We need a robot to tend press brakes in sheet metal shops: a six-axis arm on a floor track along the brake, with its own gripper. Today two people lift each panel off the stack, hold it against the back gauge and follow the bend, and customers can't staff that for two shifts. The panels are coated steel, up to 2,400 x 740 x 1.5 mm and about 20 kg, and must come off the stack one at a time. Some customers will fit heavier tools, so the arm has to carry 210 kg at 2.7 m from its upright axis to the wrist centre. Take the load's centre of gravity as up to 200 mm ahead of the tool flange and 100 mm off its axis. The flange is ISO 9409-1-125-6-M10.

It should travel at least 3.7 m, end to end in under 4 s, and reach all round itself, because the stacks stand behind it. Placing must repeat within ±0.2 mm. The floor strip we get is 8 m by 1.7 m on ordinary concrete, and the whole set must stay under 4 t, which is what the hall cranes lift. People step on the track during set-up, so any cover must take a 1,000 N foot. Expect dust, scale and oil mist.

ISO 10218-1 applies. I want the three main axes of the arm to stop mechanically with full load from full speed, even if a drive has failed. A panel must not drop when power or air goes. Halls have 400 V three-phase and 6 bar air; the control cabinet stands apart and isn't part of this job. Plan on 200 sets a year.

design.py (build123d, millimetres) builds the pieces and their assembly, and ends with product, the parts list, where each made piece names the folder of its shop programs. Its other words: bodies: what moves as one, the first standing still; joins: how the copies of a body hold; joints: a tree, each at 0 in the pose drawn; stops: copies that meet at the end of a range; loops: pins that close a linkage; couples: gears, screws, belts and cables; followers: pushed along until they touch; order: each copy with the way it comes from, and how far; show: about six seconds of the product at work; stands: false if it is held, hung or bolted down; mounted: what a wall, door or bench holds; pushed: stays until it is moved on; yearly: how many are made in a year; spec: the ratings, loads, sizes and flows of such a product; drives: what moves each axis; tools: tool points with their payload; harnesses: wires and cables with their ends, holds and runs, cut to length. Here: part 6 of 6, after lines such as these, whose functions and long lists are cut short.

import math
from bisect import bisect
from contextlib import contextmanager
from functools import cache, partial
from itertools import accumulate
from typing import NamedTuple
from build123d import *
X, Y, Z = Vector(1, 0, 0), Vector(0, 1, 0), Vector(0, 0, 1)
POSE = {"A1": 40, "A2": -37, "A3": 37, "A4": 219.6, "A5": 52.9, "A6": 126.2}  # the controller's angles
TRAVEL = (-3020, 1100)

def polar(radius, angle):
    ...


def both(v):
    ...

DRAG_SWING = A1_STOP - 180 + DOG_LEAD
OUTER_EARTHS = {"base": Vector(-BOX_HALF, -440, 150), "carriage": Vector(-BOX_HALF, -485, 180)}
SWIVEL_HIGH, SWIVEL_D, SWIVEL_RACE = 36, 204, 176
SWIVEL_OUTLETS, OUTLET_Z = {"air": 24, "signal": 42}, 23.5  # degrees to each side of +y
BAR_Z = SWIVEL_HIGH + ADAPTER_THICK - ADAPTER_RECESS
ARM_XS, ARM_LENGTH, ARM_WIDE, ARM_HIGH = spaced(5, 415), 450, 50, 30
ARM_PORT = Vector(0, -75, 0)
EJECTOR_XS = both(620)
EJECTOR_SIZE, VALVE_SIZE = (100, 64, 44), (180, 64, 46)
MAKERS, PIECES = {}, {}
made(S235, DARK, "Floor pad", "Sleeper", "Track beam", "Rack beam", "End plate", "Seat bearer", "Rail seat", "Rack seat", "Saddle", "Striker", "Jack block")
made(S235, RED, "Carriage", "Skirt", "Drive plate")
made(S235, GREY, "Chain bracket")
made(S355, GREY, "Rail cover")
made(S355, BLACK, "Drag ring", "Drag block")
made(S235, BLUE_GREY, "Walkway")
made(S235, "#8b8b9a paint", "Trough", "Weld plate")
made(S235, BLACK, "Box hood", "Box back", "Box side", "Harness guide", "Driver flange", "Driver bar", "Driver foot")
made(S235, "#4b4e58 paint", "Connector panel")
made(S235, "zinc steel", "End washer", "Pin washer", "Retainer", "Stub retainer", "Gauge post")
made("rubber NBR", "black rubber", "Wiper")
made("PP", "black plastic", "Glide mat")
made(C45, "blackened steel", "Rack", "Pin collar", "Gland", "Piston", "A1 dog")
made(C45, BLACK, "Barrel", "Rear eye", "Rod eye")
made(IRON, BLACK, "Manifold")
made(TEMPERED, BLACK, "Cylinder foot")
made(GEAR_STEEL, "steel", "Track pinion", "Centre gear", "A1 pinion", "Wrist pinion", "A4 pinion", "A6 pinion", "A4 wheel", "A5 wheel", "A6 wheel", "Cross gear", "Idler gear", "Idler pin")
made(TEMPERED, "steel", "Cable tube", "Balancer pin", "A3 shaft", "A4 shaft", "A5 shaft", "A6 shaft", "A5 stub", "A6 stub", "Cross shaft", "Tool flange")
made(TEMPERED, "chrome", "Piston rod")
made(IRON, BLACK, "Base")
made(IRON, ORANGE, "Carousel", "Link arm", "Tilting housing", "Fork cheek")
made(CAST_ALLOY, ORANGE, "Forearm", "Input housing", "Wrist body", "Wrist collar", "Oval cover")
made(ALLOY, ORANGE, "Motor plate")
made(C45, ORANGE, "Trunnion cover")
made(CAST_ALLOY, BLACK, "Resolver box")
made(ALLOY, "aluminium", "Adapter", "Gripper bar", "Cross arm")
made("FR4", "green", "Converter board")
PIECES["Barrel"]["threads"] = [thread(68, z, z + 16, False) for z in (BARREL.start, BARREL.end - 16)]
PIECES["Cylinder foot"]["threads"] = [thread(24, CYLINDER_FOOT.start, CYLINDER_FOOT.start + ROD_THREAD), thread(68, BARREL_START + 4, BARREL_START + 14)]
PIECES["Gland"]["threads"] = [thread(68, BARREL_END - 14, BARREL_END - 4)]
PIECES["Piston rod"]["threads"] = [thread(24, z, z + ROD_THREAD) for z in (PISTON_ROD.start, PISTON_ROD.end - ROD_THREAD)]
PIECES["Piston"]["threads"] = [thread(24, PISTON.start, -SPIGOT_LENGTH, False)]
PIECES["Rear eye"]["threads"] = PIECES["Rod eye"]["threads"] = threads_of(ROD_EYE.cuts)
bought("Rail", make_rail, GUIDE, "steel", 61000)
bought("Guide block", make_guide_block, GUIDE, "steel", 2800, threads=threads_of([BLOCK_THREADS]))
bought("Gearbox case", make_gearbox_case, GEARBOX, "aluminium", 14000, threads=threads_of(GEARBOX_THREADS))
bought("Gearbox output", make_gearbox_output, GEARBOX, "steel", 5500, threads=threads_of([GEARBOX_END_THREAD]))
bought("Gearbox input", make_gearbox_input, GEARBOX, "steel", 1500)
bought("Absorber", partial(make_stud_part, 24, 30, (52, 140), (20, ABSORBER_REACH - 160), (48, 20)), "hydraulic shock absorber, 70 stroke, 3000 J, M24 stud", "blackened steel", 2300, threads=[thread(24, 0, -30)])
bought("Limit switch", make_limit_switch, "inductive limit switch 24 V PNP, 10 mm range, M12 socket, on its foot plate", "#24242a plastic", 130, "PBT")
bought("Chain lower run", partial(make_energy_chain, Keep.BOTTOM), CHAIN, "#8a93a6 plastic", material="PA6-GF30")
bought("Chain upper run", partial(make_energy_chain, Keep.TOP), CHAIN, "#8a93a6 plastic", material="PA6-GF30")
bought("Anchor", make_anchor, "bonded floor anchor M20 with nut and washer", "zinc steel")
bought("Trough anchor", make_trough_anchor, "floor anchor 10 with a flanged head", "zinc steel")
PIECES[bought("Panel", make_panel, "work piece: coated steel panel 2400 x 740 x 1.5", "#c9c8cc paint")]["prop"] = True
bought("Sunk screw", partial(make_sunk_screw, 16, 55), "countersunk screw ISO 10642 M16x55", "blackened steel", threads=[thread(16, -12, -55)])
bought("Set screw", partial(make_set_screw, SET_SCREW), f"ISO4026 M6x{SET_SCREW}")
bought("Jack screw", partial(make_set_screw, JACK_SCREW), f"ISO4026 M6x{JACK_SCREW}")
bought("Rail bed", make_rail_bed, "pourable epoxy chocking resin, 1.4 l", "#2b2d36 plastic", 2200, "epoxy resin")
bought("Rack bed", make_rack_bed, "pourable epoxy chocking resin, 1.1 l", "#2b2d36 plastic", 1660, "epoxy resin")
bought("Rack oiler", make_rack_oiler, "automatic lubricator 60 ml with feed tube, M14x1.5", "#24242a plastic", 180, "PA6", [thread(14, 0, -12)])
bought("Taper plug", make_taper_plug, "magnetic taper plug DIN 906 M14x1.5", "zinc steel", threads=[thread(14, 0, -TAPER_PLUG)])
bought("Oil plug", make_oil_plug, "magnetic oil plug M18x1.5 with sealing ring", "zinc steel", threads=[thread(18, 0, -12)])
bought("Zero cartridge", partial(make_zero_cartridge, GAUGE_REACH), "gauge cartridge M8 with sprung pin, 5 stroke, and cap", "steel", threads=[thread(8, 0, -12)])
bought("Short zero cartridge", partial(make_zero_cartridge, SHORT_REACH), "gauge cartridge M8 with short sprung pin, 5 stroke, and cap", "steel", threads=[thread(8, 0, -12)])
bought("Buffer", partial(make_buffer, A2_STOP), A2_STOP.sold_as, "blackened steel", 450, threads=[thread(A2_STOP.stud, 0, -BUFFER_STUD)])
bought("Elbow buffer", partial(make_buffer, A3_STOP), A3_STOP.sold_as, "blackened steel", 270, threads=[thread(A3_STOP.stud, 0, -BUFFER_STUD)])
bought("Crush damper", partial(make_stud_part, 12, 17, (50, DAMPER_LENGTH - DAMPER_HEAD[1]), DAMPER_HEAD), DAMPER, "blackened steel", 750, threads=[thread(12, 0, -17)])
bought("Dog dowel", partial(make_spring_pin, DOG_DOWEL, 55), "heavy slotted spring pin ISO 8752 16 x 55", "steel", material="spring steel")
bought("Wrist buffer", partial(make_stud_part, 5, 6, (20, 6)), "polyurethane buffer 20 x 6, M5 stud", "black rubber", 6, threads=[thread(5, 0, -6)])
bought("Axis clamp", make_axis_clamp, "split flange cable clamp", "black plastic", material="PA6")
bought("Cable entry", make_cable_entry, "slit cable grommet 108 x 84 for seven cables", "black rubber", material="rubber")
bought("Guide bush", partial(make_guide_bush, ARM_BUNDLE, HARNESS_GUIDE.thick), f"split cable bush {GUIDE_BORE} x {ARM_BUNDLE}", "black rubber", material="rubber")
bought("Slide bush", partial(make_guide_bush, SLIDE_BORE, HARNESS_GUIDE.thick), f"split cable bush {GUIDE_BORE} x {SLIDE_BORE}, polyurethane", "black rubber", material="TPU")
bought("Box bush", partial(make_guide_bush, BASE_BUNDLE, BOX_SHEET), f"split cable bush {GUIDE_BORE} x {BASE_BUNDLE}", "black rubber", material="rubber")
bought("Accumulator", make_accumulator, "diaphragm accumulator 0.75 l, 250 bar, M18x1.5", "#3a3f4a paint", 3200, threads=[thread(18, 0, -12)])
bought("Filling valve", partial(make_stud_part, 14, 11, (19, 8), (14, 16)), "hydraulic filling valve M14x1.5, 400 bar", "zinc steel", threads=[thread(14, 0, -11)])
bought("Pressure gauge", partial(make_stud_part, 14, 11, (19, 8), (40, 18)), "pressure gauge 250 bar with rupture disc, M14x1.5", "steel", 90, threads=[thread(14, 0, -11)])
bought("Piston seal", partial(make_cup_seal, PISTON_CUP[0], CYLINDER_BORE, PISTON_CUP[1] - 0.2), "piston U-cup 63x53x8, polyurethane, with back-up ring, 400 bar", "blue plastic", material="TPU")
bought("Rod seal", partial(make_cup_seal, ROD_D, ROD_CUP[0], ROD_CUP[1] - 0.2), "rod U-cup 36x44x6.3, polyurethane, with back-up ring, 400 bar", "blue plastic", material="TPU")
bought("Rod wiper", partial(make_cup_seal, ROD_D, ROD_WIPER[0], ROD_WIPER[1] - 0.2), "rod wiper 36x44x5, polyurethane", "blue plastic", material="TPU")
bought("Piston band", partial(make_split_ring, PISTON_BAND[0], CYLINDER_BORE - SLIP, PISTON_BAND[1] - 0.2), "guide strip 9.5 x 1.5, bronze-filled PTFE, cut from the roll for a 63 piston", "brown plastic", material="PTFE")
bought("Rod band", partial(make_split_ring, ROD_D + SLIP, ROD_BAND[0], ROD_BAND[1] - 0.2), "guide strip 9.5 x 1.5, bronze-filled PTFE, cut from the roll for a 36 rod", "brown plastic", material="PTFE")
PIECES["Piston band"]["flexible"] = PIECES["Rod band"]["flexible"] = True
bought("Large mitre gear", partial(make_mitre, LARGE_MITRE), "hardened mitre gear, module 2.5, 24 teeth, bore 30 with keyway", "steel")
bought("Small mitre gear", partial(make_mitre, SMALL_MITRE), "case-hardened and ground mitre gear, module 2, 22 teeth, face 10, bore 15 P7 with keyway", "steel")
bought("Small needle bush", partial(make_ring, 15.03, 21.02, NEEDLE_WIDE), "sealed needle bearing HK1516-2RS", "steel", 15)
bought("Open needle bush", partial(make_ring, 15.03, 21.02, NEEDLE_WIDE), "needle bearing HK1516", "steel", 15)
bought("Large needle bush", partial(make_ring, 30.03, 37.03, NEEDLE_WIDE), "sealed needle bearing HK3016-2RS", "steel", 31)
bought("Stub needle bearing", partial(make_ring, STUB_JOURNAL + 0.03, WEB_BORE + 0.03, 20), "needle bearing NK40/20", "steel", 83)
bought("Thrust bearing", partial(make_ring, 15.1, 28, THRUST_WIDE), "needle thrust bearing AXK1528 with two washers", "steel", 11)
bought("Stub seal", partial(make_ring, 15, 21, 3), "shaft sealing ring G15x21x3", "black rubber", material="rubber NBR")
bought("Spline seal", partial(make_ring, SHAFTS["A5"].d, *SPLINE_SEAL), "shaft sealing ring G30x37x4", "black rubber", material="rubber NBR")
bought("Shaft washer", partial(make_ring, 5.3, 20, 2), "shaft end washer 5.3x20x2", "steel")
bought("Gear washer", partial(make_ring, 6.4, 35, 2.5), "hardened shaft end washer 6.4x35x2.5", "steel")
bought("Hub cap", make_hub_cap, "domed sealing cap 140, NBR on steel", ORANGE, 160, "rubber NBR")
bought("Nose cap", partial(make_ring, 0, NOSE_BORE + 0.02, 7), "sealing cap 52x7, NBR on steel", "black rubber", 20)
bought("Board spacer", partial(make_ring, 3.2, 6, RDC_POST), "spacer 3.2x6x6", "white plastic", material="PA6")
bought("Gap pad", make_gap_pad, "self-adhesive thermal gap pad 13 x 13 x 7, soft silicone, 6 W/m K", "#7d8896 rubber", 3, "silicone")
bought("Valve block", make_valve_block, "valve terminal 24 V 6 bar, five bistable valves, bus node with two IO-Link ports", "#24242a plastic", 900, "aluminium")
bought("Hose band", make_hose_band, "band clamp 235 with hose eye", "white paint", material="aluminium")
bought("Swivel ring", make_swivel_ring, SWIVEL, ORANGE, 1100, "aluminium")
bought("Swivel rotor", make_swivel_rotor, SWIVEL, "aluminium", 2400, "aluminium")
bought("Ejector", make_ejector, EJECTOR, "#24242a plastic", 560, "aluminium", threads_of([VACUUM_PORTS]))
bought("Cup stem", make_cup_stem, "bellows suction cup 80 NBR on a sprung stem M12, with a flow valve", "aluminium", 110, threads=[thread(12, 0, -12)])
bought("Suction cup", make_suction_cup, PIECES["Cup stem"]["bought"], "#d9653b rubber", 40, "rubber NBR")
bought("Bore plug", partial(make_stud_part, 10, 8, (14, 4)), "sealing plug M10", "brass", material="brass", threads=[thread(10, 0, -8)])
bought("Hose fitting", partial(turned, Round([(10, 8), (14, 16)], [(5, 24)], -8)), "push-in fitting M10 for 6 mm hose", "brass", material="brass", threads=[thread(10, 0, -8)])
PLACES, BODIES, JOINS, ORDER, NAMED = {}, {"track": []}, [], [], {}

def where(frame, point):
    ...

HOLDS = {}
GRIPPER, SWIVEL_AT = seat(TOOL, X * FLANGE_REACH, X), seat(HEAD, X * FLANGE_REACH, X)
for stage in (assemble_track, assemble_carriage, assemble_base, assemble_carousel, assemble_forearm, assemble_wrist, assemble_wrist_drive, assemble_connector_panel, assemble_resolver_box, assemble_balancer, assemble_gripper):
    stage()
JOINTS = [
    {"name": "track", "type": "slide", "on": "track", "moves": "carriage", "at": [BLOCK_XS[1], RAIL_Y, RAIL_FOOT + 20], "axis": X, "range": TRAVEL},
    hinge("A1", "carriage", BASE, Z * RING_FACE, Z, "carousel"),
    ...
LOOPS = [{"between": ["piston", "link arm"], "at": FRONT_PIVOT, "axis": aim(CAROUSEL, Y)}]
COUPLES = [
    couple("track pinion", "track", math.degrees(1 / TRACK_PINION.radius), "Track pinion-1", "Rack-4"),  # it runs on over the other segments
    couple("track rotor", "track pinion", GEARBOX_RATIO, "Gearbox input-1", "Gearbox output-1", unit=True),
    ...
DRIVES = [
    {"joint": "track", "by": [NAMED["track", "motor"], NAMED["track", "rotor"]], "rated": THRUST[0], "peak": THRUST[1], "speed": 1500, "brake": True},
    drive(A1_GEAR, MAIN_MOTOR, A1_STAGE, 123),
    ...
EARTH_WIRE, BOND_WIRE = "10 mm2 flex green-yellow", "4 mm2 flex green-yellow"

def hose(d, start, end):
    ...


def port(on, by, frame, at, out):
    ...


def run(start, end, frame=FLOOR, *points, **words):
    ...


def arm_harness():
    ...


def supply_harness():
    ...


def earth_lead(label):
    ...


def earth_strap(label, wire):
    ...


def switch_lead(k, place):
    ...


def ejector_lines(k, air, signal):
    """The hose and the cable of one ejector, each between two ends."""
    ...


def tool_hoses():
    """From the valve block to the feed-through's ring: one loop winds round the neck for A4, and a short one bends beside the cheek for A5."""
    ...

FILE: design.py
def gripper_hoses():
    bar, harnesses = GRIPPER * Pos(0, 0, BAR_Z), []
    for k, x in enumerate(EJECTOR_XS, 1):
        side, branch = math.copysign(1, x), f"branch {k}"
        ends = {
            f"ejector {k}": port(f"Ejector-{k}", "fitting", bar, (x, EJECTOR_SIZE[1] / 2, -22), Y),
            f"sensor {k}": port(f"Ejector-{k}", "M12 4", bar, (x - side * EJECTOR_SIZE[0] / 2, 18, -22), X * -side),
        }
        for (kind, angle), by in zip(SWIVEL_OUTLETS.items(), ("fitting", "M12 4")):
            out = Vector(polar(1, 90 - side * angle))
            ends[f"{kind} outlet {k}"] = port("Swivel rotor-1", by, GRIPPER, out * (SWIVEL_D / 2) + Z * OUTLET_Z, out)
        runs = [*[run(f"{kind} outlet {k}", branch) for kind in SWIVEL_OUTLETS], run(branch, f"ejector {k}", bar, (x - side * 50, 90, -15)), run(branch, f"sensor {k}")]
        harnesses.append({"name": f"Ejector {k}", "ends": ends, "holds": {branch: HOLDS[branch]}, "runs": runs, "cables": ejector_lines(k, ("air outlet", "ejector"), ("signal outlet", "sensor"))})
    fitting = lambda k: port(f"Hose fitting-{k}", "fitting", PLACES["Hose fitting"][k - 1], Z * 16, Z)
    for k, x in enumerate(ARM_XS, 1):
        ends = {"ejector": fitting(len(ARM_XS) + k), f"arm {k}": fitting(k)}
        start = where(bar.inverse(), ends["ejector"]["at"]).X
        toward = math.copysign(45, x - start)
        harnesses.append({"name": f"Vacuum hose {k}", "after": HOLDS["branch 2"]["by"], "ends": ends, "runs": [run("ejector", f"arm {k}", bar, (start + toward, -95, -18), (x - toward, ARM_PORT.Y, 10))], "cables": [hose(6, "ejector", f"arm {k}")]})
    return harnesses


EARTH_LEADS = [earth_lead("track"), earth_lead("trough"), *[earth_strap(label, EARTH_WIRE) for label in OUTER_EARTHS], earth_strap("panel", BOND_WIRE) | {"after": "@connector box"}]
HARNESSES = [*arm_harness(), supply_harness(), *EARTH_LEADS, *[switch_lead(k, place) for k, place in enumerate(PLACES["Limit switch"], 1)], tool_hoses(), *gripper_hoses()]

# ---------------------------------------------------------------- Work cycle
# Seconds, the carriage's place, and the controller's angles A1 to A6

CYCLE = [
    (0.6, -400, 43, -70, 85, 216, 67, 135),  # out of the press brake
    (0.7, -700, 95, -106, 112, 160, -10, 200),
    (0.7, -900, 150, -56, 86, 180, -61, 150),  # over the stack
    (0.4, -900, 150, -42, 88, 180, -44, 150),  # down on it
    (0.9, -700, 95, -100, 108, 120, 35, 245),
    (0.9, -200, 37, -38, 60, 180, 111, 143),  # the panel lies level before the die
    (0.7, 0, 37, -19, 24, 180, 96, 143),  # against the back gauge
    (0.6, 0, 39, -32, 40, 197, 78, 140),  # following the bend
    (0.6, 0, *POSE.values()),
]
SHOW = [{"move": {"track": track} | {axis: angle - POSE[axis] for axis, angle in zip(POSE, angles)}, "seconds": seconds} for seconds, track, *angles in CYCLE]

def copies(name):
    piece = MAKERS[name]()
    return [place * piece for place in PLACES[name]]


if __name__ == "__main__":
    assembly = Compound(
        children=[
            *copies("Floor pad"),  # Floor pad
            *copies("Sleeper"),  # Sleeper
            *copies("Rack beam"),  # Rack beam
            *copies("Track beam"),  # Track beam
            *copies("Seat bearer"),  # Seat bearer
            *copies("End plate"),  # End plate
            *copies("Weld stud M8x10"),  # Weld stud M8x10
            *copies("Nut M8"),  # Nut M8
            *copies("Bolt M16x50"),  # Bolt M16x50
            *copies("Anchor"),  # Anchor
            *copies("Rail seat"),  # Rail seat
            *copies("Jack screw"),  # Jack screw
            *copies("Screw M8x25"),  # Screw M8x25
            *copies("Rail bed"),  # Rail bed
            *copies("Rack seat"),  # Rack seat
            *copies("Screw M10x40"),  # Screw M10x40
            *copies("Rack bed"),  # Rack bed
            *copies("Walkway"),  # Walkway
            *copies("Weld plate"),  # Weld plate
            *copies("Screw M6x16"),  # Screw M6x16
            *copies("Limit switch"),  # Limit switch
            *copies("Rail"),  # Rail
            *copies("Guide block"),  # Guide block
            *copies("Screw M12x35"),  # Screw M12x35
            *copies("Rack"),  # Rack
            *copies("Screw M10x45"),  # Screw M10x45
            *copies("Absorber"),  # Absorber
            *copies("Saddle"),  # Saddle
            *copies("Screw M12x30"),  # Screw M12x30
            *copies("Rail cover"),  # Rail cover
            *copies("Screw M8x16"),  # Screw M8x16
            *copies("Trough"),  # Trough
            *copies("Weld stud M8x15"),  # Weld stud M8x15
            *copies("Trough anchor"),  # Trough anchor
            *copies("Cable clamp 45"),  # Cable clamp 45
            *copies("Screw M6x65"),  # Screw M6x65
            *copies("Carriage"),  # Carriage
            *copies("Dowel 20x60"),  # Dowel 20x60
            *copies("Diamond pin 20x60"),  # Diamond pin 20x60
            *copies("Skirt"),  # Skirt
            *copies("Screw M8x30"),  # Screw M8x30
            *copies("Striker"),  # Striker
            *copies("Sunk screw"),  # Sunk screw
            *copies("Wiper"),  # Wiper
            *copies("Drive plate"),  # Drive plate
            *copies("Gearbox case"),  # Gearbox case
            *copies("Gearbox output"),  # Gearbox output
            *copies("Gearbox input"),  # Gearbox input
            *copies("Screw M10x35"),  # Screw M10x35
            *copies("Track pinion"),  # Track pinion
            *copies("End washer"),  # End washer
            *copies("Washer M16"),  # Washer M16
            *copies("Screw M16x45"),  # Screw M16x45
            *copies("Jack block"),  # Jack block
            *copies("Screw M12x50"),  # Screw M12x50
            *copies("Bolt M12x100"),  # Bolt M12x100
            *copies("Main motor case"),  # Main motor case
            *copies("Main motor rotor"),  # Main motor rotor
            *copies("Main motor stator"),  # Main motor stator
            *copies("Main motor brake"),  # Main motor brake
            *copies("Main motor inner ring"),  # Main motor inner ring
            *copies("Main motor outer ring"),  # Main motor outer ring
            *copies("Main motor resolver"),  # Main motor resolver
            *copies("Main motor power socket"),  # Main motor power socket
            *copies("Main motor socket"),  # Main motor socket
            *copies("Chain bracket"),  # Chain bracket
            *copies("Screw M10x20"),  # Screw M10x20
            *copies("Chain lower run"),  # Chain lower run
            *copies("Chain upper run"),  # Chain upper run
            *copies("Screw M6x12"),  # Screw M6x12
            *copies("Cable clamp 22"),  # Cable clamp 22
            *copies("Screw M6x45"),  # Screw M6x45
            *copies("Glide mat"),  # Glide mat
            *copies("A1 reducer case"),  # A1 reducer case
            *copies("A1 reducer carrier"),  # A1 reducer carrier
            *copies("A1 reducer input"),  # A1 reducer input
            *copies("A1 reducer seal"),  # A1 reducer seal
            *copies("A1 reducer bearing"),  # A1 reducer bearing
            *copies("A1 reducer O-ring"),  # A1 reducer O-ring
            *copies("Centre gear"),  # Centre gear
            *copies("Screw M8x40"),  # Screw M8x40
            *copies("Carousel"),  # Carousel
            *copies("Screw M12x55"),  # Screw M12x55
            *copies("Dog dowel"),  # Dog dowel
            *copies("A1 dog"),  # A1 dog
            *copies("Screw M12x70"),  # Screw M12x70
            *copies("Lip seal 100x120x10"),  # Lip seal 100x120x10
            *copies("Cable tube"),  # Cable tube
            *copies("O-ring 95x3"),  # O-ring 95x3
            *copies("Oil plug"),  # Oil plug
            *copies("Base"),  # Base
            *copies("Drag ring"),  # Drag ring
            *copies("Drag block"),  # Drag block
            *copies("Crush damper"),  # Crush damper
            *copies("Gauge post"),  # Gauge post
            *copies("Screw M6x70"),  # Screw M6x70
            *copies("Screw M16x60"),  # Screw M16x60
            *copies("Zero cartridge"),  # Zero cartridge
            *copies("Driver bar"),  # Driver bar
            *copies("Driver flange"),  # Driver flange
            *copies("Axis clamp"),  # Axis clamp
            *copies("Screw M6x25"),  # Screw M6x25
            *copies("Driver foot"),  # Driver foot
            *copies("Cable clamp 41"),  # Cable clamp 41
            *copies("Screw M6x20"),  # Screw M6x20
            *copies("Bolt M24x60"),  # Bolt M24x60
            *copies("Rack oiler"),  # Rack oiler
            *copies("Box hood"),  # Box hood
            *copies("Box back"),  # Box back
            *copies("Box side"),  # Box side
            *copies("Weld stud M5x10"),  # Weld stud M5x10
            *copies("Weld stud M6x10"),  # Weld stud M6x10
            *copies("Nut M6"),  # Nut M6
            *copies("Box bush"),  # Box bush
            *copies("Toothed washer M8"),  # Toothed washer M8
            *copies("Toothed washer M6"),  # Toothed washer M6
            *copies("A1 pinion"),  # A1 pinion
            *copies("Set screw"),  # Set screw
            *copies("Cable clamp 35"),  # Cable clamp 35
            *copies("Screw M6x60"),  # Screw M6x60
            *copies("Cable entry"),  # Cable entry
            *copies("Lip seal 50x68x8"),  # Lip seal 50x68x8
            *copies("A2 reducer case"),  # A2 reducer case
            *copies("A2 reducer carrier"),  # A2 reducer carrier
            *copies("A2 reducer input"),  # A2 reducer input
            *copies("A2 reducer seal"),  # A2 reducer seal
            *copies("A2 reducer bearing"),  # A2 reducer bearing
            *copies("A2 reducer O-ring"),  # A2 reducer O-ring
            *copies("Buffer"),  # Buffer
            *copies("Elbow buffer"),  # Elbow buffer
            *copies("Link arm"),  # Link arm
            *copies("Forearm"),  # Forearm
            *copies("Lip seal 30x47x7"),  # Lip seal 30x47x7
            *copies("A3 reducer case"),  # A3 reducer case
            *copies("A3 reducer carrier"),  # A3 reducer carrier
            *copies("A3 reducer input"),  # A3 reducer input
            *copies("A3 reducer seal"),  # A3 reducer seal
            *copies("A3 reducer bearing"),  # A3 reducer bearing
            *copies("A3 reducer O-ring"),  # A3 reducer O-ring
            *copies("A3 shaft"),  # A3 shaft
            *copies("Key 6x28"),  # Key 6x28
            *copies("Harness guide"),  # Harness guide
            *copies("Guide bush"),  # Guide bush
            *copies("Slide bush"),  # Slide bush
            *copies("Lip seal 45x62x8"),  # Lip seal 45x62x8
            *copies("A4 shaft"),  # A4 shaft
            *copies("Large needle bush"),  # Large needle bush
            *copies("Shim 45x49x1"),  # Shim 45x49x1
            *copies("Key 8x36"),  # Key 8x36
            *copies("Bearing 6909 inner ring"),  # Bearing 6909 inner ring
            *copies("Bearing 6909 outer ring"),  # Bearing 6909 outer ring
            *copies("Input housing"),  # Input housing
            *copies("Hose band"),  # Hose band
            *copies("A4 reducer case"),  # A4 reducer case
            *copies("A4 reducer carrier"),  # A4 reducer carrier
            *copies("A4 reducer input"),  # A4 reducer input
            *copies("A4 reducer seal"),  # A4 reducer seal
            *copies("A4 reducer bearing"),  # A4 reducer bearing
            *copies("A4 reducer O-ring"),  # A4 reducer O-ring
            *copies("Screw M8x45"),  # Screw M8x45
            *copies("Wrist collar"),  # Wrist collar
            *copies("Screw M8x70"),  # Screw M8x70
            *copies("A5 shaft"),  # A5 shaft
            *copies("Small needle bush"),  # Small needle bush
            *copies("Shim 30x34x1"),  # Shim 30x34x1
            *copies("A6 shaft"),  # A6 shaft
            *copies("Shim 15x19x1"),  # Shim 15x19x1
            *copies("Wrist body"),  # Wrist body
            *copies("Lip seal 40x50x7"),  # Lip seal 40x50x7
            *copies("Stub needle bearing"),  # Stub needle bearing
            *copies("Large mitre gear"),  # Large mitre gear
            *copies("A5 stub"),  # A5 stub
            *copies("Open needle bush"),  # Open needle bush
            *copies("Stub seal"),  # Stub seal
            *copies("Spline seal"),  # Spline seal
            *copies("Shim 30x40x1"),  # Shim 30x40x1
            *copies("Key 8x18"),  # Key 8x18
            *copies("Thrust bearing"),  # Thrust bearing
            *copies("A6 stub"),  # A6 stub
            *copies("Key 5x14"),  # Key 5x14
            *copies("Stub retainer"),  # Stub retainer
            *copies("Screw M4x12"),  # Screw M4x12
            *copies("Small mitre gear"),  # Small mitre gear
            *copies("Shaft washer"),  # Shaft washer
            *copies("Screw M5x10"),  # Screw M5x10
            *copies("Nose cap"),  # Nose cap
            *copies("Short zero cartridge"),  # Short zero cartridge
            *copies("A5 reducer case"),  # A5 reducer case
            *copies("A5 reducer carrier"),  # A5 reducer carrier
            *copies("A5 reducer input"),  # A5 reducer input
            *copies("A5 reducer seal"),  # A5 reducer seal
            *copies("A5 reducer bearing"),  # A5 reducer bearing
            *copies("A5 reducer O-ring"),  # A5 reducer O-ring
            *copies("Key 8x28"),  # Key 8x28
            *copies("Gear washer"),  # Gear washer
            *copies("Screw M8x35"),  # Screw M8x35
            *copies("Trunnion cover"),  # Trunnion cover
            *copies("O-ring 67x3"),  # O-ring 67x3
            *copies("Cross shaft"),  # Cross shaft
            *copies("Bearing 30202 inner ring"),  # Bearing 30202 inner ring
            *copies("Bearing 30202 outer ring"),  # Bearing 30202 outer ring
            *copies("Shim 15x21x4"),  # Shim 15x21x4
            *copies("Shim 28x35x0.5"),  # Shim 28x35x0.5
            *copies("Screw M5x20"),  # Screw M5x20
            *copies("Wrist buffer"),  # Wrist buffer
            *copies("Taper plug"),  # Taper plug
            *copies("Cable clamp 18"),  # Cable clamp 18
            *copies("Screw M6x40"),  # Screw M6x40
            *copies("Tilting housing"),  # Tilting housing
            *copies("Lip seal 55x70x5"),  # Lip seal 55x70x5
            *copies("Idler pin"),  # Idler pin
            *copies("Dowel 10x40"),  # Dowel 10x40
            *copies("Dowel 10x24"),  # Dowel 10x24
            *copies("Diamond pin 10x24"),  # Diamond pin 10x24
            *copies("Retainer"),  # Retainer
            *copies("Bearing NU1010 inner ring"),  # Bearing NU1010 inner ring
            *copies("Bearing NU1010 outer ring"),  # Bearing NU1010 outer ring
            *copies("Shim 15x21x8"),  # Shim 15x21x8
            *copies("Cross gear"),  # Cross gear
            *copies("Shim 15x21x3.9"),  # Shim 15x21x3.9
            *copies("Idler gear"),  # Idler gear
            *copies("Oval cover"),  # Oval cover
            *copies("Fork cheek"),  # Fork cheek
            *copies("Screw M10x30"),  # Screw M10x30
            *copies("Hub cap"),  # Hub cap
            *copies("A6 reducer case"),  # A6 reducer case
            *copies("A6 reducer carrier"),  # A6 reducer carrier
            *copies("A6 reducer input"),  # A6 reducer input
            *copies("A6 reducer seal"),  # A6 reducer seal
            *copies("A6 reducer bearing"),  # A6 reducer bearing
            *copies("A6 reducer O-ring"),  # A6 reducer O-ring
            *copies("Shim 15x21x1"),  # Shim 15x21x1
            *copies("Tool flange"),  # Tool flange
            *copies("Screw M8x20"),  # Screw M8x20
            *copies("Shim 45x52x7"),  # Shim 45x52x7
            *copies("Key 8x12"),  # Key 8x12
            *copies("A4 wheel"),  # A4 wheel
            *copies("Wheel washer 45"),  # Wheel washer 45
            *copies("A5 wheel"),  # A5 wheel
            *copies("Wheel washer 30"),  # Wheel washer 30
            *copies("Key 5x12"),  # Key 5x12
            *copies("A6 wheel"),  # A6 wheel
            *copies("Wheel washer 15"),  # Wheel washer 15
            *copies("Dowel 8x20"),  # Dowel 8x20
            *copies("Diamond pin 8x20"),  # Diamond pin 8x20
            *copies("Bearing 6002 inner ring"),  # Bearing 6002 inner ring
            *copies("Bearing 6002 outer ring"),  # Bearing 6002 outer ring
            *copies("Motor plate"),  # Motor plate
            *copies("Wrist motor case"),  # Wrist motor case
            *copies("Wrist motor rotor"),  # Wrist motor rotor
            *copies("Wrist motor stator"),  # Wrist motor stator
            *copies("Wrist motor brake"),  # Wrist motor brake
            *copies("Wrist motor inner ring"),  # Wrist motor inner ring
            *copies("Wrist motor outer ring"),  # Wrist motor outer ring
            *copies("Wrist motor resolver"),  # Wrist motor resolver
            *copies("Wrist motor socket"),  # Wrist motor socket
            *copies("A6 pinion"),  # A6 pinion
            *copies("Wrist pinion"),  # Wrist pinion
            *copies("A4 pinion"),  # A4 pinion
            *copies("Valve block"),  # Valve block
            *copies("Cable clamp 24"),  # Cable clamp 24
            *copies("Screw M6x50"),  # Screw M6x50
            *copies("Connector panel"),  # Connector panel
            *copies("Power socket"),  # Power socket
            *copies("Lock nut M40"),  # Lock nut M40
            *copies("Data socket"),  # Data socket
            *copies("Lock nut M24"),  # Lock nut M24
            *copies("Air coupling"),  # Air coupling
            *copies("Lock nut M20"),  # Lock nut M20
            *copies("Nut M5"),  # Nut M5
            *copies("Resolver box"),  # Resolver box
            *copies("Board spacer"),  # Board spacer
            *copies("Gap pad"),  # Gap pad
            *copies("Converter board"),  # Converter board
            *copies("Screw M3x12"),  # Screw M3x12
            *copies("Screw M5x55"),  # Screw M5x55
            *copies("Barrel"),  # Barrel
            *copies("O-ring 79x3"),  # O-ring 79x3
            *copies("O-ring 75x3"),  # O-ring 75x3
            *copies("Manifold"),  # Manifold
            *copies("Piston rod"),  # Piston rod
            *copies("O-ring 23x3"),  # O-ring 23x3
            *copies("Piston"),  # Piston
            *copies("Piston band"),  # Piston band
            *copies("Piston seal"),  # Piston seal
            *copies("Gland"),  # Gland
            *copies("O-ring 58x3"),  # O-ring 58x3
            *copies("Rod band"),  # Rod band
            *copies("Rod seal"),  # Rod seal
            *copies("Rod wiper"),  # Rod wiper
            *copies("Rod eye"),  # Rod eye
            *copies("Bearing GE40 inner ring"),  # Bearing GE40 inner ring
            *copies("Bearing GE40 outer ring"),  # Bearing GE40 outer ring
            *copies("Cylinder foot"),  # Cylinder foot
            *copies("Rear eye"),  # Rear eye
            *copies("Accumulator"),  # Accumulator
            *copies("Filling valve"),  # Filling valve
            *copies("Pressure gauge"),  # Pressure gauge
            *copies("Pin collar"),  # Pin collar
            *copies("Balancer pin"),  # Balancer pin
            *copies("Pin washer"),  # Pin washer
            *copies("Screw M12x25"),  # Screw M12x25
            *copies("Diamond pin 10x16"),  # Diamond pin 10x16
            *copies("Swivel rotor"),  # Swivel rotor
            *copies("Swivel ring"),  # Swivel ring
            *copies("Adapter"),  # Adapter
            *copies("Screw M10x60"),  # Screw M10x60
            *copies("Gripper bar"),  # Gripper bar
            *copies("Cross arm"),  # Cross arm
            *copies("Bore plug"),  # Bore plug
            *copies("Hose fitting"),  # Hose fitting
            *copies("Cup stem"),  # Cup stem
            *copies("Suction cup"),  # Suction cup
            *copies("Ejector"),  # Ejector
            *copies("Cable clamp 10"),  # Cable clamp 10
            *copies("Screw M6x35"),  # Screw M6x35
            *copies("Panel"),  # Panel
        ]
    )

product = {
    "name": "Press brake tending robot on a floor track",
    "yearly": 200,
    "pieces": PIECES,
    "bodies": BODIES,
    "joins": JOINS,
    "joints": JOINTS,
    # The travel ends where the absorbers are touched; their stroke lies beyond it
    "stops": [
        {"joint": "track", "at": TRAVEL[0], "between": ["Striker-1", "Absorber-2"]},
        {"joint": "track", "at": TRAVEL[1], "between": ["Striker-2", "Absorber-1"]},
        *[{"joint": "drag ring", "at": at, "between": ["Drag block-1", damper]} for at, damper in zip(both(DRAG_SWING), NAMED["A1", "dampers"])],
    ],
    "followers": [{"joint": "drag ring", "between": ["Drag block-1", "A1 dog-1"], "pushed": True}],
    "loops": LOOPS,
    "couples": COUPLES,
    "drives": DRIVES,
    "tools": [{"on": "Tool flange-1", "at": GRIPPER.position, "payload_kg": 210}],
    "harnesses": HARNESSES,
    "order": ORDER,
    "show": SHOW,
    "stands": False,
    "mounted": [copy for copy in BODIES["track"] if copy.startswith(("Floor pad", "Anchor", "Trough anchor"))],
    # The arm's 1070 kg, and an estimate for the rest: track 1700, carriage with drive 600, gripper 35, panel 20
    "spec": {"grams": 3425000, "volts": 400, "mates": [["Tool flange-1", "PCD 125"]]},
}
